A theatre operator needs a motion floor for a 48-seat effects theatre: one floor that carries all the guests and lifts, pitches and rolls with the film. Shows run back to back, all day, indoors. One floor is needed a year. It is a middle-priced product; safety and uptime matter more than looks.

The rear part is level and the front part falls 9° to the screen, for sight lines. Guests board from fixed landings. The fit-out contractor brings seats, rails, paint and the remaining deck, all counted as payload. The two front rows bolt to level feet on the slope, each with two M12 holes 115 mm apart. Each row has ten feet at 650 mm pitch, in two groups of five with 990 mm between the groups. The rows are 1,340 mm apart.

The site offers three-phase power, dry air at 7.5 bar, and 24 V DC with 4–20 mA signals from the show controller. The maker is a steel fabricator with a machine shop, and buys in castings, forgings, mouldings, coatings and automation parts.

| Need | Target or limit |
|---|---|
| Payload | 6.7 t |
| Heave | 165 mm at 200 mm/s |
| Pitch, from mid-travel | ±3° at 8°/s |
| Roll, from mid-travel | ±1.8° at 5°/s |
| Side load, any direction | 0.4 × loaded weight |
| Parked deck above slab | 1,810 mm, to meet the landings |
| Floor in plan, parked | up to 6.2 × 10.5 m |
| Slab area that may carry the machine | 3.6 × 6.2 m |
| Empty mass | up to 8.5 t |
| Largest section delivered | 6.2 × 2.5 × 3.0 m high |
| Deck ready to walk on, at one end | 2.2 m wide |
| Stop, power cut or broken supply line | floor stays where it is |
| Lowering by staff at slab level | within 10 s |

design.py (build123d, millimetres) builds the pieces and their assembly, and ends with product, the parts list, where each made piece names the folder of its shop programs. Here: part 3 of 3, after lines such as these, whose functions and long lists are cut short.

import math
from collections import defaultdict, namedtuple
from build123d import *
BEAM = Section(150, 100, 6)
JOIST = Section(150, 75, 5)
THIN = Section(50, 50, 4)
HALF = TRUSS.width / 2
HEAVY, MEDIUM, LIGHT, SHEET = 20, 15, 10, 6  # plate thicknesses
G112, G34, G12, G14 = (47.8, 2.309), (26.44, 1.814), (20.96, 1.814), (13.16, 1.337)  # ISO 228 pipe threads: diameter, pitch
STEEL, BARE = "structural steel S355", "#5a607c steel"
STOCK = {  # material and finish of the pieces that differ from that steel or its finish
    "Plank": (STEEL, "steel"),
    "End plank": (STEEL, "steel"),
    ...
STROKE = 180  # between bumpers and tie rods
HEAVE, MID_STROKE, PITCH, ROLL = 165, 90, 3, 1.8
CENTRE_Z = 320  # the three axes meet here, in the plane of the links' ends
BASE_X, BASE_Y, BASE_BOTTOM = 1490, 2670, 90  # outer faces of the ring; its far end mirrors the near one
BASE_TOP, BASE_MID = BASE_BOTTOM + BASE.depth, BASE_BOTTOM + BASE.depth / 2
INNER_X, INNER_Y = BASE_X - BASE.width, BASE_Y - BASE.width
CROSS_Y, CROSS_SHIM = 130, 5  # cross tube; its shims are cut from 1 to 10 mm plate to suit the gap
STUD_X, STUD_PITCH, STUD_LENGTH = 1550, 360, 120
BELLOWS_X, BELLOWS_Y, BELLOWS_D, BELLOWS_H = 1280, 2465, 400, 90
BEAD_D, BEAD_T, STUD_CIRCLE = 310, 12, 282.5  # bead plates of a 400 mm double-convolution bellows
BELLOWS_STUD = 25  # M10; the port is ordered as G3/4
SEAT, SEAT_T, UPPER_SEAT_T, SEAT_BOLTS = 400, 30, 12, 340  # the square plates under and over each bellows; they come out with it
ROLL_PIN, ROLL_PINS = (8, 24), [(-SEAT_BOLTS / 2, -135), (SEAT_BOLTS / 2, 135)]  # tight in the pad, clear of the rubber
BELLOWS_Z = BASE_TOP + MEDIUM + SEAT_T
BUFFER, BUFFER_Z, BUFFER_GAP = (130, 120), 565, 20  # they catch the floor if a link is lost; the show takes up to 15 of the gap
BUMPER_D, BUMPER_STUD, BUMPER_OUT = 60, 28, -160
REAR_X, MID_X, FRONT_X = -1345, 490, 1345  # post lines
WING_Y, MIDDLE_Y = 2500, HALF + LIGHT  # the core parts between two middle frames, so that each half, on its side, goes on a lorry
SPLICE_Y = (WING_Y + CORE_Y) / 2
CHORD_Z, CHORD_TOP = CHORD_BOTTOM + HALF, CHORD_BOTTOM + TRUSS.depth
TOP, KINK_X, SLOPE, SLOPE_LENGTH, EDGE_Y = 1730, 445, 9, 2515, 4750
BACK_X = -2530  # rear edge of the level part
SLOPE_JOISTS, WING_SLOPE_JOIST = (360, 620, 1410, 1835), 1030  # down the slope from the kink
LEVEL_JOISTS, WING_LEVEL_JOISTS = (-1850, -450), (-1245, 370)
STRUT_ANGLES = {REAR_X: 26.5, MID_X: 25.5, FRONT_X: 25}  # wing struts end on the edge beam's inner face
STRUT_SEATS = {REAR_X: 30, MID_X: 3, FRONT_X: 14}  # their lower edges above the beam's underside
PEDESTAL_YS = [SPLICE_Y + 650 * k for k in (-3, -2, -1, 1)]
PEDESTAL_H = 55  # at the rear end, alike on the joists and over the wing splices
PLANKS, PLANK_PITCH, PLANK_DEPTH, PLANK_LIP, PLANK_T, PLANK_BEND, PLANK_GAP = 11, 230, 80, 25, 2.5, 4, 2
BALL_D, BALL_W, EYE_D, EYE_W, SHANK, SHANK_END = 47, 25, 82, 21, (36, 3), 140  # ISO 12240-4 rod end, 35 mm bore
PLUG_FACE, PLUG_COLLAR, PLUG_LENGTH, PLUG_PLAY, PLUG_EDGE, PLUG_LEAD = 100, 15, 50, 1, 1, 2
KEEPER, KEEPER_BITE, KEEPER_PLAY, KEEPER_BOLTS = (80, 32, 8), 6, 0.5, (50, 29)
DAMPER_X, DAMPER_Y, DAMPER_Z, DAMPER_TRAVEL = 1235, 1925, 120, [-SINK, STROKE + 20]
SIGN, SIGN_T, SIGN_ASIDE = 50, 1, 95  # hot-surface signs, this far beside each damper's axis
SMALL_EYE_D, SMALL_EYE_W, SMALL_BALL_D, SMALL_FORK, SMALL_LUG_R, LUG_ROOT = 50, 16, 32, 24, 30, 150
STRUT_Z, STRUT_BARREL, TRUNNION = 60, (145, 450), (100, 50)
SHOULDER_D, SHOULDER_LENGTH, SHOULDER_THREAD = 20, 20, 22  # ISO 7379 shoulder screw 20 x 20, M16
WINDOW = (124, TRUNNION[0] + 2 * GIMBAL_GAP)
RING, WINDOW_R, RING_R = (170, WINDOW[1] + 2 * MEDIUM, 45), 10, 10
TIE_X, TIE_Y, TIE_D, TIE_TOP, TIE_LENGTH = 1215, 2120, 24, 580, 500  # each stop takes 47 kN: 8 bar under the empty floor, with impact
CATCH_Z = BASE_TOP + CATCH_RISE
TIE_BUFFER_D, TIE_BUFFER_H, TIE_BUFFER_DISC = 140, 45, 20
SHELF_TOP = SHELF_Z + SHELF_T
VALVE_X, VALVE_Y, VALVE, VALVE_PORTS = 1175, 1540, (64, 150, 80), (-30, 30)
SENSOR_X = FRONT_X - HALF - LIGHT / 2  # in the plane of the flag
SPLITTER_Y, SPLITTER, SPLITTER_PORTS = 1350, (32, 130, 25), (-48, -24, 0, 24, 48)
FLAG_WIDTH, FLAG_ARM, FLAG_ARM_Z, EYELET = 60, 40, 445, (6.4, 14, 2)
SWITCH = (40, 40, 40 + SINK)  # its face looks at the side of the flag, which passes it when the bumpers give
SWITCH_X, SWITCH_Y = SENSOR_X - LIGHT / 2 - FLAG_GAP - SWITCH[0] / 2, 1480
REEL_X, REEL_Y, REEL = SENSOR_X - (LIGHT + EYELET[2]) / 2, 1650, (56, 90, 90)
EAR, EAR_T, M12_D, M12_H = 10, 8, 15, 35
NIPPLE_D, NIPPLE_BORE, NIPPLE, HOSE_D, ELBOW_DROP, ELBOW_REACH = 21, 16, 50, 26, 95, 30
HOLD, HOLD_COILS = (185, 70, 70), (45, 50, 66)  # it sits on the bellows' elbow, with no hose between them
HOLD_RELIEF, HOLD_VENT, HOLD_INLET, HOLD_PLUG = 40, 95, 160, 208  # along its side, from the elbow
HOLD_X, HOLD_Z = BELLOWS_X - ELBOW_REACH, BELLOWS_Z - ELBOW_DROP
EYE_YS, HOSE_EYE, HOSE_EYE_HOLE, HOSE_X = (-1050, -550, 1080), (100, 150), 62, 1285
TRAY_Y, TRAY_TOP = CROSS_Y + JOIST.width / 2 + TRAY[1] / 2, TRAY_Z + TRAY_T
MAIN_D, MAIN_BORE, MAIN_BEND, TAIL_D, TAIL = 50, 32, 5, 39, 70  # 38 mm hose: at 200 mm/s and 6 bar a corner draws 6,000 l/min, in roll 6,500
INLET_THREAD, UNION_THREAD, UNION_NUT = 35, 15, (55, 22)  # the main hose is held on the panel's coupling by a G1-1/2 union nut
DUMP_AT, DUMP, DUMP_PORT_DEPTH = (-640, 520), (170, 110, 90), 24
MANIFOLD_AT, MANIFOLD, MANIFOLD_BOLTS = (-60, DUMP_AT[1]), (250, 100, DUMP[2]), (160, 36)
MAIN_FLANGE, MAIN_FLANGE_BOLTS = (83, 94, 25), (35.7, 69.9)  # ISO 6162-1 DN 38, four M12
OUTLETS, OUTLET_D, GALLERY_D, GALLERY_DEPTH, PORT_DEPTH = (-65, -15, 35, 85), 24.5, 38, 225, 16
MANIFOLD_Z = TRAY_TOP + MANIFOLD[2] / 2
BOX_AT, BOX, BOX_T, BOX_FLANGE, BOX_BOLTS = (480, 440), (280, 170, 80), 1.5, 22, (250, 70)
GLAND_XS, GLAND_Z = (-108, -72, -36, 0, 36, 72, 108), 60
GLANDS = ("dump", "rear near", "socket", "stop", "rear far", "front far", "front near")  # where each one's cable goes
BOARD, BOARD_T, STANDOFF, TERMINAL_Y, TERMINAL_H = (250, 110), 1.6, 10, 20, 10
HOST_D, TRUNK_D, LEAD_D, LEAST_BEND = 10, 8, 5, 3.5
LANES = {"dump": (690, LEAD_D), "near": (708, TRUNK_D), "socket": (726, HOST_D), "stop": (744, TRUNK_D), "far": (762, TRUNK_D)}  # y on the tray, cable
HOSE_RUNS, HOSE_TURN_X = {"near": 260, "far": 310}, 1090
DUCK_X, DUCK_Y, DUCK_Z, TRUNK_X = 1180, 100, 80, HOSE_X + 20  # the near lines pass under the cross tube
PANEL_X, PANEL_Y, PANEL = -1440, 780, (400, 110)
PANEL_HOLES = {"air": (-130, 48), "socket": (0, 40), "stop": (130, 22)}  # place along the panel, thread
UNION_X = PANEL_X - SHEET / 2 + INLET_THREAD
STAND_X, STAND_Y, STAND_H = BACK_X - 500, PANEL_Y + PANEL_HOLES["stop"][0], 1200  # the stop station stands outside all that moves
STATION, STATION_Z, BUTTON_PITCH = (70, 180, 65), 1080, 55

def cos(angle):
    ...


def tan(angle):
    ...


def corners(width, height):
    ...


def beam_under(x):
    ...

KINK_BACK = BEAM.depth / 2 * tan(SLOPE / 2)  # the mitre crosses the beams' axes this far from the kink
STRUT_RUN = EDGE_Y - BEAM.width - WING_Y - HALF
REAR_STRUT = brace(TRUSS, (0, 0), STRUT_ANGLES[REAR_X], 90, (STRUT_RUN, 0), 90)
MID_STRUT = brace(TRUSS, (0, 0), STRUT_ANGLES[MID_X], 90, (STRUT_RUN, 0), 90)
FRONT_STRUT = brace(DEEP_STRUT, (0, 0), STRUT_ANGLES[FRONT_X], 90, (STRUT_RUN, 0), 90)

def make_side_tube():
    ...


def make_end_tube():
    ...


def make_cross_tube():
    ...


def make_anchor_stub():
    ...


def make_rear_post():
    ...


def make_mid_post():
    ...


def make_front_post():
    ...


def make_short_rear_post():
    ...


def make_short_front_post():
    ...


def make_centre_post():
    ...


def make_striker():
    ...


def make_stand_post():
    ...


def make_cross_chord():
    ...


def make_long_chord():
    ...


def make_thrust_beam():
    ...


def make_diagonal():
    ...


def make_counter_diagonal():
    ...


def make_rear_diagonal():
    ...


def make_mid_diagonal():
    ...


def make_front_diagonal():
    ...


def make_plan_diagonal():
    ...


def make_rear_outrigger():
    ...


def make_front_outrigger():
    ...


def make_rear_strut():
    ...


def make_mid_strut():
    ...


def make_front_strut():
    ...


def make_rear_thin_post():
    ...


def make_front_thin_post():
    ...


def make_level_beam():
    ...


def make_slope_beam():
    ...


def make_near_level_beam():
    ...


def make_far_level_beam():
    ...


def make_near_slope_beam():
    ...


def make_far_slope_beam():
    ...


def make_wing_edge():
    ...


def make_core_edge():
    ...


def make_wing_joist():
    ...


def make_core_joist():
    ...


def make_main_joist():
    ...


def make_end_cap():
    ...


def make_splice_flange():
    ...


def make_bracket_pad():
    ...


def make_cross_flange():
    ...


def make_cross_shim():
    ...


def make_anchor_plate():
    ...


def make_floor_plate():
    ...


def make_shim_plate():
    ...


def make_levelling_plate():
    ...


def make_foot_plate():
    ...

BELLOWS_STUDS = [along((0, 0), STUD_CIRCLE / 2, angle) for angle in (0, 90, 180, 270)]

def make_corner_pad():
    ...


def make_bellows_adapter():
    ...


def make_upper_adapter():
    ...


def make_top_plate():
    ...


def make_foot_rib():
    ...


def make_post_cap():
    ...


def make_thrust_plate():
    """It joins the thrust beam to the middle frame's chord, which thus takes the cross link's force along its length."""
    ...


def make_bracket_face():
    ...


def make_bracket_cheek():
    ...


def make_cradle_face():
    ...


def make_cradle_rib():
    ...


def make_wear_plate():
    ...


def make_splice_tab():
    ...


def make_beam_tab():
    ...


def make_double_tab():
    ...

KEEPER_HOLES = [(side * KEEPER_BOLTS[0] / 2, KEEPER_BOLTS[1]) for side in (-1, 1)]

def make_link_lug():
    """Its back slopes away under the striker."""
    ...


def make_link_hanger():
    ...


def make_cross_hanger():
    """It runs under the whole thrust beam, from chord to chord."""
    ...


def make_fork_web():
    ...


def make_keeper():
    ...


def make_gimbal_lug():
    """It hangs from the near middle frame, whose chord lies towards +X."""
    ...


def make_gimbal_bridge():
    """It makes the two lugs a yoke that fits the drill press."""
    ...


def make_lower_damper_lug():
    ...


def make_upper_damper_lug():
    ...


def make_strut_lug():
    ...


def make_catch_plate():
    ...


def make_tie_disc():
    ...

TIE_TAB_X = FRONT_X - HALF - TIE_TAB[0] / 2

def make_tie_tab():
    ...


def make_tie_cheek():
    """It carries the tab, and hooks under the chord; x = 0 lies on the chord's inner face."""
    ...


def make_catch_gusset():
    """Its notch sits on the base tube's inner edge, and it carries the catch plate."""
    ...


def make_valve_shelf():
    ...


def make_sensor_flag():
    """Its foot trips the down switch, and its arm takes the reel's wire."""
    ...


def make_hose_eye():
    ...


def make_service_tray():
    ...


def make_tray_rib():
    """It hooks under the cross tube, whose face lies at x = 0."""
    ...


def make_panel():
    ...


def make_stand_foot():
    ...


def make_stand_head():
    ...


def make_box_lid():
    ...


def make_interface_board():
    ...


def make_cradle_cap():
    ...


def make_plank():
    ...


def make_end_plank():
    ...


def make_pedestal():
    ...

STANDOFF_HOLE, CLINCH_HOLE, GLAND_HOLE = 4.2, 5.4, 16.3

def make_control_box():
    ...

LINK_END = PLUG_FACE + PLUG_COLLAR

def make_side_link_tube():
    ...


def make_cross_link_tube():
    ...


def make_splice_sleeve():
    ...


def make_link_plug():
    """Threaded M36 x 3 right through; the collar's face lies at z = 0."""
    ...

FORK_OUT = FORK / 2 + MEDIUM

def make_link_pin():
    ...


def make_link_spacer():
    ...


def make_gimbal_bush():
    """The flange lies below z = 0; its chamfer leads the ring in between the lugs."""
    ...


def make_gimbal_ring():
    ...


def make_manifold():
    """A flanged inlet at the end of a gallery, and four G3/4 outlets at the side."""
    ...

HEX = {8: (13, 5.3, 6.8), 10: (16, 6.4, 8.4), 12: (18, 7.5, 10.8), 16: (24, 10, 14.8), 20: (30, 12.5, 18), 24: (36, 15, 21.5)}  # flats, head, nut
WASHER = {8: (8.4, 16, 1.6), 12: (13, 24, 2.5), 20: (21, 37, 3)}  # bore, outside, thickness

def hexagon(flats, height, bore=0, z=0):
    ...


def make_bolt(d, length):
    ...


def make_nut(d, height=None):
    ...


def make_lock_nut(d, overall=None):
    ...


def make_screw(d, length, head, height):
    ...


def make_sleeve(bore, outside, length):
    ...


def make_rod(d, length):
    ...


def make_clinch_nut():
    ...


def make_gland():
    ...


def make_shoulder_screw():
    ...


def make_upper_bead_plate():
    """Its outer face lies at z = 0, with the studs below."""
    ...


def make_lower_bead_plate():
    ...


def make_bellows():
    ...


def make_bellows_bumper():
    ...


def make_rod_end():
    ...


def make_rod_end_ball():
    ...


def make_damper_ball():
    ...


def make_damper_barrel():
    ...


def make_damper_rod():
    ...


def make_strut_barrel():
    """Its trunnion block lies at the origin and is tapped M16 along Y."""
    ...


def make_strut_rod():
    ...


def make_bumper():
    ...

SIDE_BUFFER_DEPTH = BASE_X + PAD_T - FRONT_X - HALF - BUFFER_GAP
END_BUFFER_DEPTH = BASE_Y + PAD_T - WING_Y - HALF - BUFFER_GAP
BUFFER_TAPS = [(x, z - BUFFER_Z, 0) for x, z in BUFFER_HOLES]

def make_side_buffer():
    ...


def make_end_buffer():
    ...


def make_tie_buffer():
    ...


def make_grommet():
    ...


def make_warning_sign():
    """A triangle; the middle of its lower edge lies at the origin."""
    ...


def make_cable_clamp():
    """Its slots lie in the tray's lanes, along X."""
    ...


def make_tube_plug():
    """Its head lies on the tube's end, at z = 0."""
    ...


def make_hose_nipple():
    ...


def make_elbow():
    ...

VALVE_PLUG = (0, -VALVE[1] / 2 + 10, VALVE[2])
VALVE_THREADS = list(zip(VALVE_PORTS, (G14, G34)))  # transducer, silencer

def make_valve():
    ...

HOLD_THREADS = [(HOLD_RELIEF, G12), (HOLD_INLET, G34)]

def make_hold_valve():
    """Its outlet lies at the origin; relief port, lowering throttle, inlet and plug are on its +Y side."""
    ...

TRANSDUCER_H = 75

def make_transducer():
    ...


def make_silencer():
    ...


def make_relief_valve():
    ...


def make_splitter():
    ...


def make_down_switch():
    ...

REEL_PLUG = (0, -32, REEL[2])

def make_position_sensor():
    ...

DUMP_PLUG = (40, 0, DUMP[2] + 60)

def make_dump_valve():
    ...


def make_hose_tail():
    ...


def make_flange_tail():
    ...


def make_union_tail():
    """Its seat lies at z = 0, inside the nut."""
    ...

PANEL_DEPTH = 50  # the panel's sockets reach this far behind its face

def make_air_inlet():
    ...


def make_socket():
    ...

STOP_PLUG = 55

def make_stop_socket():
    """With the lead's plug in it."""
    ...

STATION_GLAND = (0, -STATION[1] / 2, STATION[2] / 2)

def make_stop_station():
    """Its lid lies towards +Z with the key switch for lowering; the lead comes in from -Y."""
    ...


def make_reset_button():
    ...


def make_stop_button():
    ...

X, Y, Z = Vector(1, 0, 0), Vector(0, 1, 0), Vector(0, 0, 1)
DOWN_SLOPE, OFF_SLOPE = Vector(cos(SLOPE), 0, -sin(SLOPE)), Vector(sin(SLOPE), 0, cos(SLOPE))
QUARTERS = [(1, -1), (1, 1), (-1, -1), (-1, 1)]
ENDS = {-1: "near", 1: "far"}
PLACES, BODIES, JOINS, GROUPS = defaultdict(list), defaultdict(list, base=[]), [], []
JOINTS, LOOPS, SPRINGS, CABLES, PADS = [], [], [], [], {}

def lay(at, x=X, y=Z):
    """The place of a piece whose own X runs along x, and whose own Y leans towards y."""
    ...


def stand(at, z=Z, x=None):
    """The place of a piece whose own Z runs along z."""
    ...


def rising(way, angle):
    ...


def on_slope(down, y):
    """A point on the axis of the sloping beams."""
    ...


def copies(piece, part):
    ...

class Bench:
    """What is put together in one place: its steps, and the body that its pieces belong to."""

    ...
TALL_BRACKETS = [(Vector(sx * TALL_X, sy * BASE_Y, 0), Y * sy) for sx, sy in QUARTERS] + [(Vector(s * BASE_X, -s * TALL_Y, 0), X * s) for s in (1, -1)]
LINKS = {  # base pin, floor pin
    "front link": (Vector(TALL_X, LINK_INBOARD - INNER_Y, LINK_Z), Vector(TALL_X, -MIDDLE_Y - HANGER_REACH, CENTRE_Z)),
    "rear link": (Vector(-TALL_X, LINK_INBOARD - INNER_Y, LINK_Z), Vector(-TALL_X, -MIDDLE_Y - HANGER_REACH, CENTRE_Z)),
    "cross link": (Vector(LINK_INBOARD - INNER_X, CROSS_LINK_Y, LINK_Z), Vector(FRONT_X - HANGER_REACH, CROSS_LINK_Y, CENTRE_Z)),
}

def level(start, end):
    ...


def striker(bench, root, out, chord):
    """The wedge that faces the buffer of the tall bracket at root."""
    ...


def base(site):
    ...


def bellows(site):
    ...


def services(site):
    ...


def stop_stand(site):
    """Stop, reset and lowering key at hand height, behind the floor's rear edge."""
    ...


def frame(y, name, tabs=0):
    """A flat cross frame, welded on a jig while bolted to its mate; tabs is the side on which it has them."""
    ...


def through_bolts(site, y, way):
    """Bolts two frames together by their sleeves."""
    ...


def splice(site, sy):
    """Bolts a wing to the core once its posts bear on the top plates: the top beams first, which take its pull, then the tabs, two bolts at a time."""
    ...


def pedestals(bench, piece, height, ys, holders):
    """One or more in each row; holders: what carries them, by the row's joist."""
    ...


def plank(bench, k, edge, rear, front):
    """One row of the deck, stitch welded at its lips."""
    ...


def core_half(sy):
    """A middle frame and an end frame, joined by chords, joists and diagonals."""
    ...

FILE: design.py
def wing(sy):
    """An end frame, with the top frame that hangs from it on three struts."""
    bench, away, name = Bench("floor", f"{ENDS[sy]} wing"), Y * sy, ENDS[sy].capitalize()
    jig, end = frame(sy * WING_Y, f"{ENDS[sy]} wing frame", -sy)
    bench.mount(jig)
    flat, sloping = end["beam"], end["slope"]
    for bracket, way in TALL_BRACKETS:
        if way.Y == sy:
            striker(bench, bracket, way, end["chord"])
    root, edge, start = sy * (SPLICE_Y + 1), sy * (EDGE_Y - BEAM.width / 2), sy * (WING_Y + BEAM.width / 2)
    back = bench.put("Wing edge", lay((BACK_X + BEAM.width / 2, root, TOP - BEAM.depth / 2), away, away.cross(X)), -X, [flat])
    tip = bench.put("Wing edge", lay(on_slope(SLOPE_LENGTH - BEAM.width / 2, root), away, DOWN_SLOPE.cross(away)), DOWN_SLOPE, [sloping])
    outer_flat = bench.put(f"{name} level beam", lay((BACK_X + BEAM.width / 2, edge, TOP - BEAM.depth / 2)), away, [back])
    outer_sloping = bench.put(f"{name} slope beam", lay(on_slope(KINK_BACK, edge), DOWN_SLOPE), away, [tip, outer_flat])
    for (x, angle), piece, cut in zip(STRUT_ANGLES.items(), ("Rear strut", "Mid strut", "Front strut"), (REAR_STRUT, MID_STRUT, FRONT_STRUT)):
        foot = beam_under(x - HALF) + STRUT_SEATS[x] + cut.section.depth / 2 / cos(angle) - STRUT_RUN * tan(angle)
        bench.put(piece, lay((x, sy * (WING_Y + HALF), foot), rising(away, angle)), -Z, [end[x], outer_flat if x == REAR_X else outer_sloping])
    joists = [bench.put("Wing joist", lay((x, start, TOP - JOIST.depth / 2), away), Z, [flat, outer_flat]) for x in LEVEL_JOISTS + WING_LEVEL_JOISTS]
    slope_joists = {down: bench.put("Wing joist", lay(on_slope(down, start), away, OFF_SLOPE), OFF_SLOPE, [sloping, outer_sloping])
                    for down in (*SLOPE_JOISTS, WING_SLOPE_JOIST)}
    pedestals(bench, "Pedestal", PEDESTAL_H, [sy * y for y in PEDESTAL_YS if y > WING_Y], slope_joists)
    pedestals(bench, "Pedestal", PEDESTAL_H, [sy * SPLICE_Y], dict.fromkeys(SLOPE_JOISTS, sloping))  # the other toe rests on the core
    for k in range(PLANKS - 1 if sy < 0 else 0):
        plank(bench, k, back, joists[0], joists[-1])
    return bench


# ---------------------------------------------------------------- links, dampers and tie rods
def link(site, name, start, end):
    bench, way = Bench(name, name), (end - start).normalized()
    tube = bench.put("Cross link tube" if name == "cross link" else "Side link tube", lay(start + way * LINK_END, way))
    ends = ((start, way, "base"), (end, -way, "floor"))
    for pin, inward, _ in ends:
        bench.put("Link plug", stand(pin + inward * PLUG_FACE, inward), -inward, [tube])
    for pin, inward, body in ends:
        bench.screw("Link nut", [pin + inward * PLUG_FACE], -inward)
        bench.unit([("Rod end", lay(pin, inward), name), ("Rod end ball", lay(pin, level(start, end)), body)], -inward)
    site.mount(bench)
    JOINTS.append({"name": name, "type": "ball", "on": "base", "moves": name, "at": list(start), "axis": list(way), "range": [-6, 6]})
    LOOPS.append({"between": [name, "floor"], "type": "ball", "at": list(end), "axis": list(way.cross(Z).normalized())})


def pin_link(site, pin, other, body):
    """Spacers, pin and keeper; the keeper's side faces the middle of the base, or the far end on the cross link."""
    axis = level(pin, other).cross(Z)
    axis = axis if axis.dot(Vector(-pin.X, 1000, 0)) > 0 else -axis
    side, low = Z.cross(axis), Z if body == "base" else -Z
    for way in (axis, -axis):
        site.put("Link spacer", stand(pin + way * (BALL_W / 2), way), low, travel=80, body=body)
    site.put("Link pin", lay(pin, side), axis, travel=120, body=body)
    site.put("Keeper", lay(pin + axis * (FORK_OUT + KEEPER[2] / 2), side), [Z * 20, axis * 100, low * 200], body=body)
    site.screw("Keeper bolt", [pin + side * x + Z * z + axis * (FORK_OUT + KEEPER[2]) for x, z in KEEPER_HOLES], axis, body=body)


def bolt_eye(site, pin, axis, body):
    site.screw("Damper bolt", [pin + axis * (SMALL_FORK / 2 + LIGHT)], axis, 70, body)
    site.screw("Damper nut", [pin - axis * (SMALL_FORK / 2 + LIGHT)], -axis, 30, body)


def warning_sign(site, root, off, holder):
    """Stuck on a face of the base that looks along off."""
    sign = site.put("Warning sign", lay(root + off * (SIGN_T / 2), Z.cross(off)), off, travel=80)
    JOINS.append([sign, holder, "glue"])


def centre_strut(site):
    """The heave damper in its gimbal: its stroke is the floor's heave, and its pivots are pitch and roll. It is slid in by hand under the parked core."""
    bench, foot, centre = Bench("gimbal", "centre strut"), Z * STRUT_Z, Z * CENTRE_Z
    ring = bench.put("Gimbal ring", Pos(centre))
    for way in (Y, -Y):
        JOINS.append([bench.put("Gimbal bush", stand(centre + way * (WINDOW[1] / 2), way), -way, travel=40), ring, "press"])
    parts = (("Strut barrel", centre, "strut barrel"), ("Strut rod", foot, "strut rod"), ("Strut ball", foot, "base"))
    bench.unit([(piece, lay(at, Z, Y), body) for piece, at, body in parts], Z, 400)
    for way in (Y, -Y):
        bench.screw("Shoulder screw", [centre + way * (TRUNNION[0] / 2 + SHOULDER_LENGTH)], way, body="strut barrel")
    site.mount(bench, -Y, 500)
    bolt_eye(site, foot, X, "base")
    warning_sign(site, Vector(SIGN_ASIDE, CROSS_Y - JOIST.width / 2, BASE_MID), -Y, "Cross tube-1")
    for way in (X, -X):
        site.screw("Shoulder screw", [centre + way * (RING[0] / 2 + SHOULDER_LENGTH)], way, body="gimbal")
    JOINTS.extend([
        {"name": "strut foot", "type": "ball", "on": "base", "moves": "strut rod", "at": list(foot), "axis": [0, 0, 1], "range": [-3, 3]},
        {"name": "heave", "type": "slide", "on": "strut rod", "moves": "strut barrel", "at": list(centre), "axis": [0, 0, 1], "range": [0, HEAVE]},
        {"name": "pitch", "type": "hinge", "on": "strut barrel", "moves": "gimbal", "at": list(centre), "axis": [0, 1, 0],
         "range": [-PITCH, PITCH], "after": {"heave": MID_STROKE}},
        {"name": "roll", "type": "hinge", "on": "gimbal", "moves": "floor", "at": list(centre), "axis": [1, 0, 0],
         "range": [-ROLL, ROLL], "after": {"heave": MID_STROKE}},
    ])


def corner_guides(site):
    for k, (sx, sy) in enumerate(QUARTERS, 1):
        at = lambda x, y, z: Vector(sx * x, sy * y, z)
        under = BELLOWS_Z + BELLOWS_H
        for fastener, z, drop in (("Adapter washer", under, 10), ("Top bolt", under - WASHER[12][2], 45)):
            for x, y in corners(SEAT_BOLTS, SEAT_BOLTS):
                site.put(fastener, stand(at(BELLOWS_X + x, BELLOWS_Y + y, z), -Z), [Z * -drop, X * (sx * math.copysign(50, x))], body="floor")
        low, high, barrel, rod = at(DAMPER_X, DAMPER_Y, DAMPER_Z), at(DAMPER_X, DAMPER_Y, CHORD_Z), f"damper {k}", f"damper rod {k}"
        balls = [("Damper ball", lay(low, Z, X), "base"), ("Damper ball", lay(high, Z, X), "floor")]
        site.unit([("Damper barrel", lay(low, Z, X), barrel), ("Damper rod", lay(high, -Z, X), rod), *balls], X * -sx, 150)
        bolt_eye(site, low, Y * -sy, "base")
        bolt_eye(site, high, Y * -sy, "floor")
        warning_sign(site, at(INNER_X, DAMPER_Y - SIGN_ASIDE, BASE_MID), X * -sx, f"Side tube-{1 if sx > 0 else 2}")
        JOINTS.append({"name": barrel, "type": "ball", "on": "base", "moves": barrel, "at": list(low), "axis": [0, 0, 1], "range": [-4, 4]})
        JOINTS.append({"name": rod, "type": "slide", "on": barrel, "moves": rod, "at": list((low + high) / 2), "axis": [0, 0, 1], "range": DAMPER_TRAVEL})
        LOOPS.append({"between": [rod, "floor"], "type": "ball", "at": list(high), "axis": [0, 1, 0]})
        for piece, inset in (("Wire eyelet", 0), ("Eyelet screw", EYELET[2])):
            site.screw(piece, [at(SENSOR_X - LIGHT / 2 - inset, REEL_Y, FLAG_ARM_Z)], X * -sx, 100, "floor")
        buffer = at(TIE_X, TIE_Y, CATCH_Z - STROKE - HEAVY - TIE_BUFFER_H)
        bench = Bench("floor", f"up stop {k}")
        ring = bench.put("Tie buffer", Pos(buffer))
        JOINS.append([bench.put("Tie disc", Pos(buffer + Z * (TIE_BUFFER_H + HEAVY / 2))), ring, "glue"])  # bonded, so that it can't rattle on the rod
        site.mount(bench, [Z * -85, X * (-sx * 250)])
        site.screw("Tie lock nut", [buffer], -Z, 30, "floor")


def build():
    site = Bench("base")
    base(site)
    services(site)
    bellows(site)
    for name, (start, end) in LINKS.items():
        link(site, name, start, end)
        pin_link(site, start, end, "base")
    for sy in ENDS:
        site.mount(core_half(sy), Z, 1500)
    through_bolts(site, 0, -Y)
    for start, end in LINKS.values():
        pin_link(site, end, start, "floor")
    centre_strut(site)
    corner_guides(site)
    for sy in ENDS:
        site.mount(wing(sy), Z, 1500)
        splice(site, sy)
    stop_stand(site)
    return GROUPS + site.steps


# ---------------------------------------------------------------- hoses and cables
def line(d, finish, *points, bend=LEAST_BEND):
    """A run on the base through these corners, each rounded to so many diameters."""
    points = [Vector(point) for point in points]
    ways = [(b - a).normalized() for a, b in zip(points, points[1:])]
    stations = [(points[0], ways[0])]
    for corner, before, after in zip(points[1:], ways, ways[1:]):
        reach = bend * d * tan(before.get_angle(after) / 2)
        stations += [(corner - before * reach, before), (corner + after * reach, after)]
    stations.append((points[-1], ways[-1]))
    CABLES.append({"d": d, "finish": finish, "through": [["base", [round(v, 1) for v in at], [round(v, 3) for v in way]] for at, way in stations]})


def hose(*points):
    line(HOSE_D, "blue rubber", *points)


def on_lane(name, x, y=None):
    """A point of a cable that lies on the tray."""
    lane, d = LANES[name]
    return (x, y or lane, TRAY_TOP + d / 2 + 0.5)

def from_board(gland, lane, *points):
    """From its plug on the board, out through a gland, down to its lane, and on through these points."""
    x, wall, z = BOX_AT[0] + GLAND_XS[GLANDS.index(gland)], BOX_AT[1] + BOX[1] / 2, TRAY_TOP + GLAND_Z
    plug = (x, BOX_AT[1] + TERMINAL_Y, TRAY_TOP + STANDOFF + BOARD_T + TERMINAL_H)
    line(LANES[lane][1], "black rubber", plug, (*plug[:2], z), (x, wall + 45, z), on_lane(lane, x, wall + 120), on_lane(lane, x), *points)


def supply_lines():
    """From the panel to the dump valve, the manifold and the board."""
    panel = {name: (PANEL_X - SHEET / 2 + PANEL_DEPTH, PANEL_Y + y, BASE_TOP + PANEL[1] / 2) for name, (y, _) in PANEL_HOLES.items()}
    (x, y), z, tip = DUMP_AT, MANIFOLD_Z, DUMP[0] / 2 + TAIL
    line(MAIN_D, "blue rubber", (UNION_X + TAIL, *panel["air"][1:]), (-1260, *panel["air"][1:]), (-930, y, z), (x - tip, y, z), bend=MAIN_BEND)
    line(MAIN_D, "blue rubber", (x + tip, y, z), (MANIFOLD_AT[0] - MANIFOLD[0] / 2 - MAIN_FLANGE[2] - TAIL, y, z))
    x, z, behind = x + DUMP_PLUG[0], TRAY_TOP + DUMP_PLUG[2] + M12_H, y + 95
    from_board("dump", "dump", on_lane("dump", x), on_lane("dump", x, behind), (x, behind, z + M12_H), (x, y, z + M12_H), (x, y, z))
    for name in ("socket", "stop"):
        from_board(name, name, on_lane(name, -850), (-1150, *panel[name][1:]), panel[name])
    (_, y, z), ground, x = panel["stop"], TRUNK_D / 2 + 0.5, STAND_X - THIN.width / 2 - LIGHT - STATION[2] / 2
    drop, beside, sole = -BASE_X - 80, y + THIN.width, LIGHT + TRUNK_D / 2 + 0.5
    line(TRUNK_D, "black rubber", (PANEL_X - SHEET / 2 - STOP_PLUG, y, z), (drop, y, z), (drop - 100, y, ground), (STAND_X + 300, beside, ground),
         (STAND_X + 150, beside, sole), (x + 30, beside, sole), (x + 30, beside, 200), (x + 30, y, 400), (x + 30, y, 750), (x, y, 880),
         (x, y, STATION_Z + STATION_GLAND[1] - 25))


def corner_lines(sx, sy, outlet):
    """Air and the trunk cable to one corner."""
    at, end = lambda x, y, z: (sx * x, sy * y, z), ENDS[sy]
    port_z, entry_z, tip = SHELF_TOP + VALVE[2] / 2, SHELF_TOP + SPLITTER[2] / 2, VALVE[1] / 2 + NIPPLE
    run, lane = HOSE_RUNS[end], LANES[end][0]
    if end == "near":
        way = [(sx * 910, run, MANIFOLD_Z), (sx * 1045, run, DUCK_Z), (sx * DUCK_X, run, DUCK_Z), at(DUCK_X, DUCK_Y, DUCK_Z), at(HOSE_X, 450, BASE_MID)]
        beside = DUCK_X + HOSE_D
        trunk = [on_lane(end, sx * 930), (sx * 1030, lane, DUCK_Z), (sx * beside, lane, DUCK_Z), at(beside, DUCK_Y, DUCK_Z), at(TRUNK_X, 450, BASE_MID)]
    else:
        way = [at(HOSE_TURN_X, run, MANIFOLD_Z), at(HOSE_TURN_X, 700, MANIFOLD_Z), at(HOSE_X, 980, BASE_MID)]
        trunk = [on_lane(end, sx * TRUNK_X), on_lane(end, sx * TRUNK_X, 850), at(TRUNK_X, 1000, BASE_MID)]
    start = (MANIFOLD_AT[0] + OUTLETS[outlet], MANIFOLD_AT[1] - MANIFOLD[1] / 2 - NIPPLE, MANIFOLD_Z)
    hose(start, (start[0], run, MANIFOLD_Z), *way, at(HOSE_X, 1130, BASE_MID), at(VALVE_X, 1300, port_z), at(VALVE_X, VALVE_Y - tip, port_z))
    x, inlet = HOLD_X - HOLD_INLET, BELLOWS_Y - HOLD[1] / 2 - NIPPLE
    hose(at(VALVE_X, VALVE_Y + tip, port_z), at(VALVE_X, 1730, port_z), at(x, 1880, port_z), at(x, 2280, HOLD_Z), at(x, inlet, HOLD_Z))
    trunk += [at(TRUNK_X, 1170, BASE_MID), at(SENSOR_X, 1240, entry_z), at(SENSOR_X, SPLITTER_Y - SPLITTER[1] / 2, entry_z)]
    from_board(f"{'front' if sx > 0 else 'rear'} {end}", end, *trunk)


def corner_leads(sx, sy):
    """From the distribution box to hold valve, transducer, valve, position sensor and down switch; and the sensor's wire."""
    at = lambda x, y, z: (sx * x, sy * y, z)
    down_to = lambda x, y, z, top: [at(x, y, z), at(x, y, SHELF_TOP + top)]
    past_flag, switch = SENSOR_X - 33, SWITCH_Y - SWITCH[1] / 2
    by_hose, plug = HOLD_X - HOLD_INLET - (HOSE_D + LEAD_D) / 2 - 1, HOLD_X - HOLD_PLUG
    leads = [
        (265, [at(1200, SPLITTER_Y + SPLITTER_PORTS[0], 265), at(by_hose, 1450, 240), at(by_hose, 1880, 200), at(by_hose, 2200, 230), at(plug, 2330, HOLD_Z),
               at(plug, BELLOWS_Y - HOLD_COILS[1] / 2 - M12_H, HOLD_Z)]),
        (350, down_to(VALVE_X, VALVE_Y + VALVE_PORTS[0], 350, VALVE[2] + TRANSDUCER_H)),
        (305, down_to(VALVE_X, VALVE_Y + VALVE_PLUG[1], 305, VALVE[2] + M12_H)),
        (270, [at(past_flag, 1420, 320), at(past_flag, 1570, 320), *down_to(REEL_X, REEL_Y + REEL_PLUG[1], 320, REEL[2] + M12_H)]),
        (245, [at(SWITCH_X, switch - 28, 245), at(SWITCH_X, switch - 28, 185), at(SWITCH_X, switch, 185)]),
    ]
    for y, (rise, rest) in zip(SPLITTER_PORTS, leads):
        line(LEAD_D, "yellow plastic", *down_to(SENSOR_X, SPLITTER_Y + y, rise, SPLITTER[2] + M12_H)[::-1], *rest)
    wire = (("base", SHELF_TOP + REEL[2] + 20), ("floor", FLAG_ARM_Z - EYELET[1] / 2))
    CABLES.append({"d": 1, "finish": "stainless steel", "through": [[body, list(at(REEL_X, REEL_Y, z)), [0, 0, 1]] for body, z in wire]})


def lines():
    supply_lines()
    for (sx, sy), outlet in zip(QUARTERS, (2, 3, 1, 0)):
        corner_lines(sx, sy, outlet)
        corner_leads(sx, sy)


def thread(male, size, start, end):
    return {"male": male, "d": size[0], "pitch": size[1], "from": list(start), "to": list(end)}


def port(size, at, inward, depth=PORT_DEPTH):
    return thread(False, size, at, Vector(at) + inward * depth)


def stub(size, length=11, at=(0, 0, 0)):
    return thread(True, size, at, Vector(at) - Z * length)


def bought(name, material, finish, grams=None, threads=None):
    given = {"bought": name, "material": material, "finish": finish, "grams": grams, "threads": threads}
    return {key: value for key, value in given.items() if value}


if __name__ == "__main__":
    order = build()
    lines()
    assembly = Compound(children=[
        *copies("Side tube", make_side_tube()),  # Side tube
        *copies("End tube", make_end_tube()),  # End tube
        *copies("Cross tube", make_cross_tube()),  # Cross tube
        *copies("Anchor stub", make_anchor_stub()),  # Anchor stub
        *copies("Rear post", make_rear_post()),  # Rear post
        *copies("Mid post", make_mid_post()),  # Mid post
        *copies("Front post", make_front_post()),  # Front post
        *copies("Short rear post", make_short_rear_post()),  # Short rear post
        *copies("Short front post", make_short_front_post()),  # Short front post
        *copies("Centre post", make_centre_post()),  # Centre post
        *copies("Striker", make_striker()),  # Striker
        *copies("Stand post", make_stand_post()),  # Stand post
        *copies("Cross chord", make_cross_chord()),  # Cross chord
        *copies("Long chord", make_long_chord()),  # Long chord
        *copies("Thrust beam", make_thrust_beam()),  # Thrust beam
        *copies("Diagonal", make_diagonal()),  # Diagonal
        *copies("Counter diagonal", make_counter_diagonal()),  # Counter diagonal
        *copies("Rear diagonal", make_rear_diagonal()),  # Rear diagonal
        *copies("Mid diagonal", make_mid_diagonal()),  # Mid diagonal
        *copies("Front diagonal", make_front_diagonal()),  # Front diagonal
        *copies("Plan diagonal", make_plan_diagonal()),  # Plan diagonal
        *copies("Rear outrigger", make_rear_outrigger()),  # Rear outrigger
        *copies("Front outrigger", make_front_outrigger()),  # Front outrigger
        *copies("Rear strut", make_rear_strut()),  # Rear strut
        *copies("Mid strut", make_mid_strut()),  # Mid strut
        *copies("Front strut", make_front_strut()),  # Front strut
        *copies("Rear thin post", make_rear_thin_post()),  # Rear thin post
        *copies("Front thin post", make_front_thin_post()),  # Front thin post
        *copies("Level beam", make_level_beam()),  # Level beam
        *copies("Slope beam", make_slope_beam()),  # Slope beam
        *copies("Near level beam", make_near_level_beam()),  # Near level beam
        *copies("Far level beam", make_far_level_beam()),  # Far level beam
        *copies("Near slope beam", make_near_slope_beam()),  # Near slope beam
        *copies("Far slope beam", make_far_slope_beam()),  # Far slope beam
        *copies("Wing edge", make_wing_edge()),  # Wing edge
        *copies("Core edge", make_core_edge()),  # Core edge
        *copies("Wing joist", make_wing_joist()),  # Wing joist
        *copies("Core joist", make_core_joist()),  # Core joist
        *copies("Main joist", make_main_joist()),  # Main joist
        *copies("End cap", make_end_cap()),  # End cap
        *copies("Splice flange", make_splice_flange()),  # Splice flange
        *copies("Bracket pad", make_bracket_pad()),  # Bracket pad
        *copies("Cross flange", make_cross_flange()),  # Cross flange
        *copies("Cross shim", make_cross_shim()),  # Cross shim
        *copies("Anchor plate", make_anchor_plate()),  # Anchor plate
        *copies("Floor plate", make_floor_plate()),  # Floor plate
        *copies("Shim plate", make_shim_plate()),  # Shim plate
        *copies("Levelling plate", make_levelling_plate()),  # Levelling plate
        *copies("Foot plate", make_foot_plate()),  # Foot plate
        *copies("Corner pad", make_corner_pad()),  # Corner pad
        *copies("Bellows adapter", make_bellows_adapter()),  # Bellows adapter
        *copies("Upper adapter", make_upper_adapter()),  # Upper adapter
        *copies("Top plate", make_top_plate()),  # Top plate
        *copies("Foot rib", make_foot_rib()),  # Foot rib
        *copies("Post cap", make_post_cap()),  # Post cap
        *copies("Thrust plate", make_thrust_plate()),  # Thrust plate
        *copies("Bracket face", make_bracket_face()),  # Bracket face
        *copies("Bracket cheek", make_bracket_cheek()),  # Bracket cheek
        *copies("Cradle face", make_cradle_face()),  # Cradle face
        *copies("Cradle rib", make_cradle_rib()),  # Cradle rib
        *copies("Cradle cap", make_cradle_cap()),  # Cradle cap
        *copies("Wear plate", make_wear_plate()),  # Wear plate
        *copies("Splice tab", make_splice_tab()),  # Splice tab
        *copies("Beam tab", make_beam_tab()),  # Beam tab
        *copies("Double tab", make_double_tab()),  # Double tab
        *copies("Plank", make_plank()),  # Plank
        *copies("End plank", make_end_plank()),  # End plank
        *copies("Pedestal", make_pedestal()),  # Pedestal
        *copies("Link lug", make_link_lug()),  # Link lug
        *copies("Link hanger", make_link_hanger()),  # Link hanger
        *copies("Cross hanger", make_cross_hanger()),  # Cross hanger
        *copies("Fork web", make_fork_web()),  # Fork web
        *copies("Keeper", make_keeper()),  # Keeper
        *copies("Gimbal lug", make_gimbal_lug()),  # Gimbal lug
        *copies("Gimbal bridge", make_gimbal_bridge()),  # Gimbal bridge
        *copies("Lower damper lug", make_lower_damper_lug()),  # Lower damper lug
        *copies("Upper damper lug", make_upper_damper_lug()),  # Upper damper lug
        *copies("Strut lug", make_strut_lug()),  # Strut lug
        *copies("Catch plate", make_catch_plate()),  # Catch plate
        *copies("Tie disc", make_tie_disc()),  # Tie disc
        *copies("Tie tab", make_tie_tab()),  # Tie tab
        *copies("Tie cheek", make_tie_cheek()),  # Tie cheek
        *copies("Catch gusset", make_catch_gusset()),  # Catch gusset
        *copies("Valve shelf", make_valve_shelf()),  # Valve shelf
        *copies("Sensor flag", make_sensor_flag()),  # Sensor flag
        *copies("Hose eye", make_hose_eye()),  # Hose eye
        *copies("Service tray", make_service_tray()),  # Service tray
        *copies("Tray rib", make_tray_rib()),  # Tray rib
        *copies("Panel", make_panel()),  # Panel
        *copies("Stand foot", make_stand_foot()),  # Stand foot
        *copies("Stand head", make_stand_head()),  # Stand head
        *copies("Control box", make_control_box()),  # Control box
        *copies("Box lid", make_box_lid()),  # Box lid
        *copies("Interface board", make_interface_board()),  # Interface board
        *copies("Side link tube", make_side_link_tube()),  # Side link tube
        *copies("Cross link tube", make_cross_link_tube()),  # Cross link tube
        *copies("Splice sleeve", make_splice_sleeve()),  # Splice sleeve
        *copies("Link plug", make_link_plug()),  # Link plug
        *copies("Link pin", make_link_pin()),  # Link pin
        *copies("Link spacer", make_link_spacer()),  # Link spacer
        *copies("Gimbal bush", make_gimbal_bush()),  # Gimbal bush
        *copies("Gimbal ring", make_gimbal_ring()),  # Gimbal ring
        *copies("Manifold", make_manifold()),  # Manifold
        *copies("Lower bead plate", make_lower_bead_plate()),  # Lower bead plate
        *copies("Upper bead plate", make_upper_bead_plate()),  # Upper bead plate
        *copies("Bellows", make_bellows()),  # Bellows
        *copies("Bellows bumper", make_bellows_bumper()),  # Bellows bumper
        *copies("Rod end", make_rod_end()),  # Rod end
        *copies("Rod end ball", make_rod_end_ball()),  # Rod end ball
        *copies("Damper barrel", make_damper_barrel()),  # Damper barrel
        *copies("Damper rod", make_damper_rod()),  # Damper rod
        *copies("Damper ball", make_damper_ball()),  # Damper ball
        *copies("Strut barrel", make_strut_barrel()),  # Strut barrel
        *copies("Strut rod", make_strut_rod()),  # Strut rod
        *copies("Strut ball", make_damper_ball()),  # Strut ball
        *copies("Shoulder screw", make_shoulder_screw()),  # Shoulder screw
        *copies("Bumper", make_bumper()),  # Bumper
        *copies("Side buffer", make_side_buffer()),  # Side buffer
        *copies("End buffer", make_end_buffer()),  # End buffer
        *copies("Tie buffer", make_tie_buffer()),  # Tie buffer
        *copies("Grommet", make_grommet()),  # Grommet
        *copies("Warning sign", make_warning_sign()),  # Warning sign
        *copies("Cable clamp", make_cable_clamp()),  # Cable clamp
        *copies("Tube plug", make_tube_plug()),  # Tube plug
        *copies("Hose nipple", make_hose_nipple()),  # Hose nipple
        *copies("Elbow", make_elbow()),  # Elbow
        *copies("Valve", make_valve()),  # Valve
        *copies("Hold valve", make_hold_valve()),  # Hold valve
        *copies("Transducer", make_transducer()),  # Transducer
        *copies("Silencer", make_silencer()),  # Silencer
        *copies("Relief valve", make_relief_valve()),  # Relief valve
        *copies("Splitter", make_splitter()),  # Splitter
        *copies("Down switch", make_down_switch()),  # Down switch
        *copies("Position sensor", make_position_sensor()),  # Position sensor
        *copies("Dump valve", make_dump_valve()),  # Dump valve
        *copies("Hose tail", make_hose_tail()),  # Hose tail
        *copies("Flange tail", make_flange_tail()),  # Flange tail
        *copies("Union tail", make_union_tail()),  # Union tail
        *copies("Air inlet", make_air_inlet()),  # Air inlet
        *copies("Socket", make_socket()),  # Socket
        *copies("Stop socket", make_stop_socket()),  # Stop socket
        *copies("Stop station", make_stop_station()),  # Stop station
        *copies("Reset button", make_reset_button()),  # Reset button
        *copies("Stop button", make_stop_button()),  # Stop button
        *copies("Gland", make_gland()),  # Gland
        *copies("Clinch nut", make_clinch_nut()),  # Clinch nut
        *copies("Tab bolt", make_bolt(20, 50)),  # Tab bolt
        *copies("Beam bolt", make_bolt(20, 40)),  # Beam bolt
        *copies("Flange bolt", make_bolt(20, 70)),  # Flange bolt
        *copies("Through bolt", make_bolt(20, 260)),  # Through bolt
        *copies("Splice washer", make_sleeve(*WASHER[20])),  # Splice washer
        *copies("Bracket bolt", make_bolt(20, 40)),  # Bracket bolt
        *copies("Cradle bolt", make_bolt(20, 45)),  # Cradle bolt
        *copies("Cradle washer", make_sleeve(*WASHER[20])),  # Cradle washer
        *copies("Nut M20", make_nut(20)),  # Nut M20
        *copies("Lock nut M20", make_lock_nut(20, 22)),  # Lock nut M20
        *copies("Foot stud", make_rod(20, STUD_LENGTH)),  # Foot stud
        *copies("Adapter bolt", make_bolt(12, 45)),  # Adapter bolt
        *copies("Top bolt", make_bolt(12, 35)),  # Top bolt
        *copies("Adapter washer", make_sleeve(*WASHER[12])),  # Adapter washer
        *copies("Spring pin", make_sleeve(5, *ROLL_PIN)),  # Spring pin
        *copies("Lock nut M10", make_lock_nut(10)),  # Lock nut M10
        *copies("Buffer bolt", make_bolt(10, 35)),  # Buffer bolt
        *copies("Wear bolt", make_bolt(8, 20)),  # Wear bolt
        *copies("Wear washer", make_sleeve(*WASHER[8])),  # Wear washer
        *copies("Keeper bolt", make_bolt(8, 20)),  # Keeper bolt
        *copies("Damper bolt", make_bolt(16, 70)),  # Damper bolt
        *copies("Damper nut", make_lock_nut(16)),  # Damper nut
        *copies("Tie rod", make_rod(TIE_D, TIE_LENGTH)),  # Tie rod
        *copies("Tie nut", make_nut(24)),  # Tie nut
        *copies("Tie lock nut", make_nut(24, 12)),  # Tie lock nut
        *copies("Link nut", hexagon(55, 18, SHANK[0])),  # Link nut
        *copies("Unit screw", make_screw(6, 16, 10, 6)),  # Unit screw
        *copies("Tray screw", make_screw(6, 14, 10, 6)),  # Tray screw
        *copies("Manifold screw", make_screw(6, 100, 10, 6)),  # Manifold screw
        *copies("Flange screw", make_screw(12, 50, 18, 12)),  # Flange screw
        *copies("Clamp screw", make_screw(6, 25, 10, 6)),  # Clamp screw
        *copies("Wire eyelet", make_sleeve(*EYELET)),  # Wire eyelet
        *copies("Eyelet screw", make_screw(6, 12, 10, 6)),  # Eyelet screw
        *copies("Box screw", make_screw(6, 8, 10, 6)),  # Box screw
        *copies("Board screw", make_screw(3, 6, 5.6, 2.4)),  # Board screw
        *copies("Lid screw", make_screw(4, 8, 8, 3.1)),  # Lid screw
        *copies("Standoff", make_sleeve(3, STANDOFF_HOLE, STANDOFF)),  # Standoff
        *copies("Gland nut", hexagon(20, 5, 16)),  # Gland nut
        *copies("Air inlet nut", hexagon(60, 9, G112[0])),  # Air inlet nut
        *copies("Socket nut", hexagon(46, 6, PANEL_HOLES["socket"][1])),  # Socket nut
        *copies("Stop socket nut", hexagon(27, 6, PANEL_HOLES["stop"][1])),  # Stop socket nut
    ])

    BELLOWS = "air bellows actuator, double convolution, 400 mm, 8 bar, with inner bumper (polyurethane, 90 Shore A, 4800 N/mm)"
    ROD_END = "rod end SA35ES, M36 x 3"
    DAMPER = "hydraulic damper, 240 mm stroke, 2.7 kN at 0.2 m/s, finned, with spherical eyes, FKM seals and oil for 150 C"
    STRUT = "hydraulic damper, 250 mm stroke, 2.7 kN at 0.2 m/s, with trunnion block, FKM seals and oil for 150 C"
    STATION_NAME = "control station 24 V: emergency stop button 2 NC, reset button, spring-return key switch"
    M10, M16 = (10, 1.5), (16, 2)
    pieces = {
        "Lower bead plate": bought(BELLOWS, "steel", "zinc steel", 2400,
            [port(G34, (0, 0, 0), Z, BEAD_T)] + [stub(M10, BELLOWS_STUD, (x, y, 0)) for x, y in BELLOWS_STUDS]),
        "Upper bead plate": bought(BELLOWS, "steel", "zinc steel", 2400, [stub(M10, BELLOWS_STUD, (x, y, 0)) for x, y in BELLOWS_STUDS]),
        "Bellows": bought(BELLOWS, "rubber NR", "black rubber", 3500),
        "Bellows bumper": bought(BELLOWS, "TPU", "black rubber", 900),
        "Rod end": bought(ROD_END, "steel", "zinc steel", 1300, [thread(True, SHANK, (58, 0, 0), (SHANK_END, 0, 0))]),
        "Rod end ball": bought(ROD_END, "steel", "chrome", 130),
        "Damper barrel": bought(DAMPER, "steel", "black paint", 4100),
        "Damper rod": bought(DAMPER, "steel", "chrome", 1300),
        "Damper ball": bought(DAMPER, "steel", "chrome", 70),
        "Strut barrel": bought(STRUT, "steel", "black paint", 5200,
            [port(M16, Y * (side * TRUNNION[0] / 2), Y * -side, SHOULDER_THREAD + 3) for side in (-1, 1)]),
        "Strut rod": bought(STRUT, "steel", "chrome", 1400),
        "Strut ball": bought(STRUT, "steel", "chrome", 70),
        "Shoulder screw": bought("shoulder screw ISO 7379 20 x 20, M16", "steel", "blackened steel", None,
            [stub(M16, SHOULDER_THREAD, (0, 0, -SHOULDER_LENGTH))]),
        "Bumper": bought("polyurethane bumper 60 x 60, 90 Shore A, 1000 N/mm, stud M10 x 28", "TPU", "black rubber", 240, [stub(M10, BUMPER_STUD)]),
        **{piece: bought(f"polyurethane block buffer {BUFFER[0]} x {BUFFER[1]} x {depth:g}, 95 Shore A, on a steel plate, 2 x M10", "TPU", "black rubber", grams,
            [port(M10, place, Z, 20) for place in BUFFER_TAPS])
           for piece, depth, grams in (("Side buffer", SIDE_BUFFER_DEPTH, 3300), ("End buffer", END_BUFFER_DEPTH, 3800))},
        "Tie buffer": bought("polyurethane ring buffer 140 x 25, 70 Shore A, on a steel disc, M24", "TPU", "black rubber", 2800,
            [port((TIE_D, 3), (0, 0, 0), Z, TIE_BUFFER_DISC)]),
        "Grommet": bought("grommet for a 62 mm hole in 10 mm plate", "rubber EPDM", "black rubber"),
        "Warning sign": bought(f"self-adhesive hot-surface sign ISO 7010 W017, {SIGN} mm", "PC", "yellow plastic"),
        "Cable clamp": bought("cable clamp, strain relief for 5 cables", "PA6", "black plastic"),
        "Tube plug": bought("ribbed end cap for 50 x 50 x 4 tube", "LDPE", "black plastic"),
        "Hose nipple": bought("crimped swivel hose tail G3/4 x 19, with ferrule and sealing ring", "brass", "brass", None, [stub(G34)]),
        "Elbow": bought("long swivel elbow G3/4 male, with sealing rings", "steel", "zinc steel", None,
            [stub(G34, BEAD_T), thread(True, G34, (ELBOW_REACH, 0, ELBOW_DROP), (ELBOW_REACH + 11, 0, ELBOW_DROP))]),
        "Hold valve": bought("load-holding air valve G3/4, 9000 l/min, with a 4 mm lowering valve and hand bleed, both shut when off, 24 V 6 W",
            "aluminium", "aluminium", 2200, [port(G34, (0, 0, 0), X)] + [port(size, (x, HOLD[1] / 2, 0), -Y) for x, size in HOLD_THREADS]),
        "Valve": bought("proportional 3/3 air valve G3/4, 7500 l/min, shut when off, 24 V 12 W, 4-20 mA", "aluminium", "aluminium", 1400,
            [port(G34, (0, side * VALVE[1] / 2, VALVE[2] / 2), Y * -side) for side in (-1, 1)]
            + [port(size, (0, y, VALVE[2]), -Z) for y, size in VALVE_THREADS]),
        "Transducer": bought("pressure transducer 0-10 bar, 4-20 mA, G1/4", "stainless steel", "stainless steel", 90, [stub(G14)]),
        "Silencer": bought("exhaust silencer G3/4", "brass", "brass", 160, [stub(G34)]),
        "Relief valve": bought("relief valve G1/2, 8 bar", "brass", "brass", 150, [stub(G12)]),
        "Splitter": bought("M12 distribution box, 5 ports, with plugs", "PA6", "black plastic", 260),
        "Down switch": bought("inductive proximity switch 40 x 40, 24 V, 40 mm, on a slotted foot", "PA6", "orange plastic", 140),
        "Position sensor": bought("absolute draw-wire sensor 500 mm, 24 V, 4-20 mA", "aluminium", "aluminium", 600),
        "Dump valve": bought("3/2 dump valve 1-1/2 in BSPP, venting when off, with silencer, 24 V 5 W", "aluminium", "aluminium", 5200,
            [port(G112, (side * DUMP[0] / 2, 0, DUMP[2] / 2), X * -side, DUMP_PORT_DEPTH) for side in (-1, 1)]),
        "Hose tail": bought("crimped hose tail 38 mm, 1-1/2 in BSPP, with sealing ring", "steel", "zinc steel", None, [stub(G112, DUMP_PORT_DEPTH - 4)]),
        "Flange tail": bought("crimped hose tail 38 on a flange ISO 6162-1 DN 38, with its face seal", "steel", "zinc steel"),
        "Union tail": bought("crimped hose tail 38 mm, with union nut 1-1/2 in BSPP and its seal", "steel", "zinc steel", None,
            [port(G112, (0, 0, -UNION_THREAD), Z, UNION_THREAD)]),
        "Air inlet": bought("bulkhead air coupling, 1-1/2 in BSPP", "brass", "brass", None, [stub(G112, INLET_THREAD)]),
        "Air inlet nut": bought("lock nut 1-1/2 in BSPP", "brass", "nickel", None, [port(G112, (0, 0, 0), Z, 9)]),
        "Wire eyelet": bought("eyelet 6.4 mm of the draw wire", "stainless steel", "stainless steel"),
        "Spring pin": bought("spring pin ISO 8752 8 x 24", "spring steel", "blackened steel"),
        "Lock nut M20": bought("lock nut ISO 7040 M20, full height, class 8", "steel", "zinc steel", None, [port((20, 2.5), (0, 0, 0), Z, HEX[20][2])]),
        "Stop station": bought(STATION_NAME, "PC", "yellow plastic", 380),
        "Stop button": bought(STATION_NAME, "PA6", "red plastic", 40),
        "Reset button": bought(STATION_NAME, "PA6", "blue plastic", 20),
        "Link nut": bought("thin nut ISO 8675 M36 x 3", "steel", "zinc steel", None, [port(SHANK, (0, 0, 0), Z, 18)]),
        "Gland nut": bought("gland lock nut M16 x 1.5", "brass", "nickel", None, [port((16, 1.5), (0, 0, 0), Z, 5)]),
    }
    for piece, name, material, finish, key, nut in (
        ("Socket", "power inlet socket, 24 V DC 8 A, with signal poles, 24 in all", "aluminium", "nickel", "socket", 6),
        ("Stop socket", "panel socket 24 V, 8 poles, with its keyed plug", "brass", "nickel", "stop", 6),
    ):
        size = (PANEL_HOLES[key][1], 1.5)
        pieces[piece] = bought(name, material, finish, None, [stub(size, 22)])
        pieces[piece + " nut"] = bought(f"lock nut M{size[0]} x 1.5", "brass", "nickel", None, [port(size, (0, 0, 0), Z, nut)])
    # Bolts and rods are grade 8.8, and the splices are preloaded to 137 kN a bolt. Those that go into a tapped hole without a jam nut take threadlocker.
    pieces.update({piece: {"bought": name, "finish": "zinc steel"} for piece, name in {
        "Tab bolt": "ISO4017 M20x50", "Beam bolt": "ISO4017 M20x40", "Flange bolt": "ISO4017 M20x70",
        "Through bolt": "ISO4017 M20x260", "Splice washer": "ISO7089 M20",
        "Bracket bolt": "ISO4017 M20x40", "Cradle bolt": "ISO4017 M20x45", "Cradle washer": "ISO7089 M20",
        "Foot stud": f"ROD M20x{STUD_LENGTH}", "Nut M20": "ISO4032 M20",
        "Adapter bolt": "ISO4017 M12x45", "Top bolt": "ISO4017 M12x35", "Adapter washer": "ISO7089 M12", "Lock nut M10": "ISO7040 M10",
        "Buffer bolt": "ISO4017 M10x35", "Wear bolt": "ISO4017 M8x20", "Wear washer": "ISO7089 M8", "Keeper bolt": "ISO4017 M8x20",
        "Damper bolt": "ISO4017 M16x70", "Damper nut": "ISO7040 M16",
        "Tie rod": f"ROD M24x{TIE_LENGTH}", "Tie nut": "ISO4032 M24", "Tie lock nut": "ISO4035 M24",
        "Unit screw": "ISO4762 M6x16", "Tray screw": "ISO4762 M6x14", "Manifold screw": "ISO4762 M6x100", "Flange screw": "ISO4762 M12x50",
        "Clamp screw": "ISO4762 M6x25", "Eyelet screw": "ISO4762 M6x12", "Box screw": "ISO4762 M6x8",
        "Board screw": "ISO7045 M3x6", "Lid screw": "ISO7045 M4x8", "Standoff": f"STANDOFF M3x{STANDOFF}", "Clinch nut": "CLINCH M4", "Gland": "GLAND M16",
    }.items()})
    for piece in PLACES:
        material, finish = STOCK.get(piece, (STEEL, BARE))
        pieces.setdefault(piece, {"folder": piece.lower().replace(" ", "_"), "material": material, "finish": finish})
    pieces["Link plug"]["threads"] = [port(SHANK, (0, 0, 0), Z, PLUG_LENGTH)]
    pieces["Tie tab"]["threads"] = [port((TIE_D, 3), (TIE_X - TIE_TAB_X, 0, -HEAVY / 2), Z, HEAVY)]

    # One bellows gives 42.9 kN at 6 bar and 200 mm height, more below that, and 34 kN at the top of the heave. The loaded floor weighs 117 kN.
    PER_BAR, LOADED, RATED_BAR, SUPPLY_BAR = 42900 / 6, 117000, 6, 7.5
    tilting = lambda bar, arm: round((4 * bar * PER_BAR - LOADED) * arm / 1000)  # one pair at this pressure, the other with the rest of the weight
    mouth = lambda x, y: [MANIFOLD_AT[0] + x, MANIFOLD_AT[1] + y, MANIFOLD_Z]
    product = {
        "name": "Pneumatic motion floor for a 48-seat theatre",
        "yearly": 1,
        "pieces": pieces,
        "bodies": BODIES,
        "joins": JOINS,
        # The controller sets and reads four corner heights. The axes are named at the centre damper, which leans up to 0.5 deg as the links swing
        "joints": JOINTS,
        "loops": LOOPS,
        "springs": SPRINGS,  # the bellows' rubber, which stretches with the stroke and pushes by its air alone
        # Air: 7.5 bar from the plant's receiver, filter, regulator and lockable isolator, to the panel's coupling, the dump valve,
        #   the manifold, and at each corner the proportional valve and the hold valve, which has the 8 bar relief valve on its bellows side.
        # +24 V, 4 A: from the controller's cabinet, by the panel connector and the host cable to J1, and through fuse F1.
        #   It feeds each corner's transducer, draw-wire sensor and down switch (0.1 A a corner) and the relay coils.
        # +24 V switched, 3.2 A: through relays K1, K2 and K3 in series. It feeds four valves with their own drivers (0.5 A each),
        #   four hold valves (0.25 A each) and the dump valve (0.2 A, J3). Without it the dump valve vents the supply, and both valves
        #   of each corner shut: the floor stops and stays where it is, also if a hose bursts.
        # Stop: two loops from the cabinet (J1) take in the auditorium's buttons, the doors and the edge guards of the site's skirts,
        #   and then each a contact of the stop button (J2). Loop A switches the plus of K1, loop B the minus of K2. Both relays hold themselves,
        #   and come back only by the reset button (J2) and K3, which first proves that both have dropped.
        # +24 V for lowering, 1 A: from the cabinet's battery through the edge guards, by J1, fuse F2 and the station's key (J2), to the four
        #   lowering valves. While the key is held, each vents its bellows through a throttle, at about 30 mm/s, whatever the other valves do.
        # Corners: one 8-core trunk from J4 to J7 to each distribution box, and four-core M12 leads to both valves and the three sensors.
        #   Command, position, pressure (4-20 mA each) and the down switch pass by J1 to the controller.
        "cables": CABLES,
        # All four bellows drive every axis, and each drive names only one of them
        "drives": [
            {"joint": "heave", "by": ["Lower bead plate-1", "Upper bead plate-1"],
             "rated": round(4 * RATED_BAR * PER_BAR), "peak": round(4 * 8 * PER_BAR), "speed": 200},
            {"joint": "pitch", "by": ["Lower bead plate-3", "Upper bead plate-3"],
             "rated": tilting(RATED_BAR, BELLOWS_X), "peak": tilting(SUPPLY_BAR, BELLOWS_X), "speed": 8},
            {"joint": "roll", "by": ["Lower bead plate-2", "Upper bead plate-2"],
             "rated": tilting(RATED_BAR, BELLOWS_Y), "peak": tilting(SUPPLY_BAR, BELLOWS_Y), "speed": 5},
        ],
        "tools": [{"on": "Level beam-1", "at": [200, 0, TOP + 550], "payload_kg": 6700}],  # 48 riders, seats and decking, about the middle of the top frame
        "order": order,
        "show": [
            {"move": {"heave": MID_STROKE}, "seconds": 0.7},
            {"move": {"pitch": PITCH}, "seconds": 0.8},
            {"move": {"pitch": -PITCH}, "seconds": 1.2},
            {"move": {"pitch": 0, "roll": ROLL}, "seconds": 0.8},
            {"move": {"roll": -ROLL}, "seconds": 1.1},
            {"move": {"roll": 0, "heave": HEAVE}, "seconds": 0.6},
            {"move": {"heave": 0}, "seconds": 1.3},
        ],
        "spec": {
            "grams": 6900000,
            "size": [6090, 9500, 1810],  # the floor is 5460 long; the rest is the way to the stop station
            "volts": 24,
            "watts": 95,
            "flows": [{"of": "air", "bar": 8, "bore": NIPPLE_BORE - 1,
                       "in": mouth(-MANIFOLD[0] / 2 - MAIN_FLANGE[2] - TAIL + 3, 0), "out": mouth(OUTLETS[-1], -MANIFOLD[1] / 2 - NIPPLE + 3)}],
        },
    }
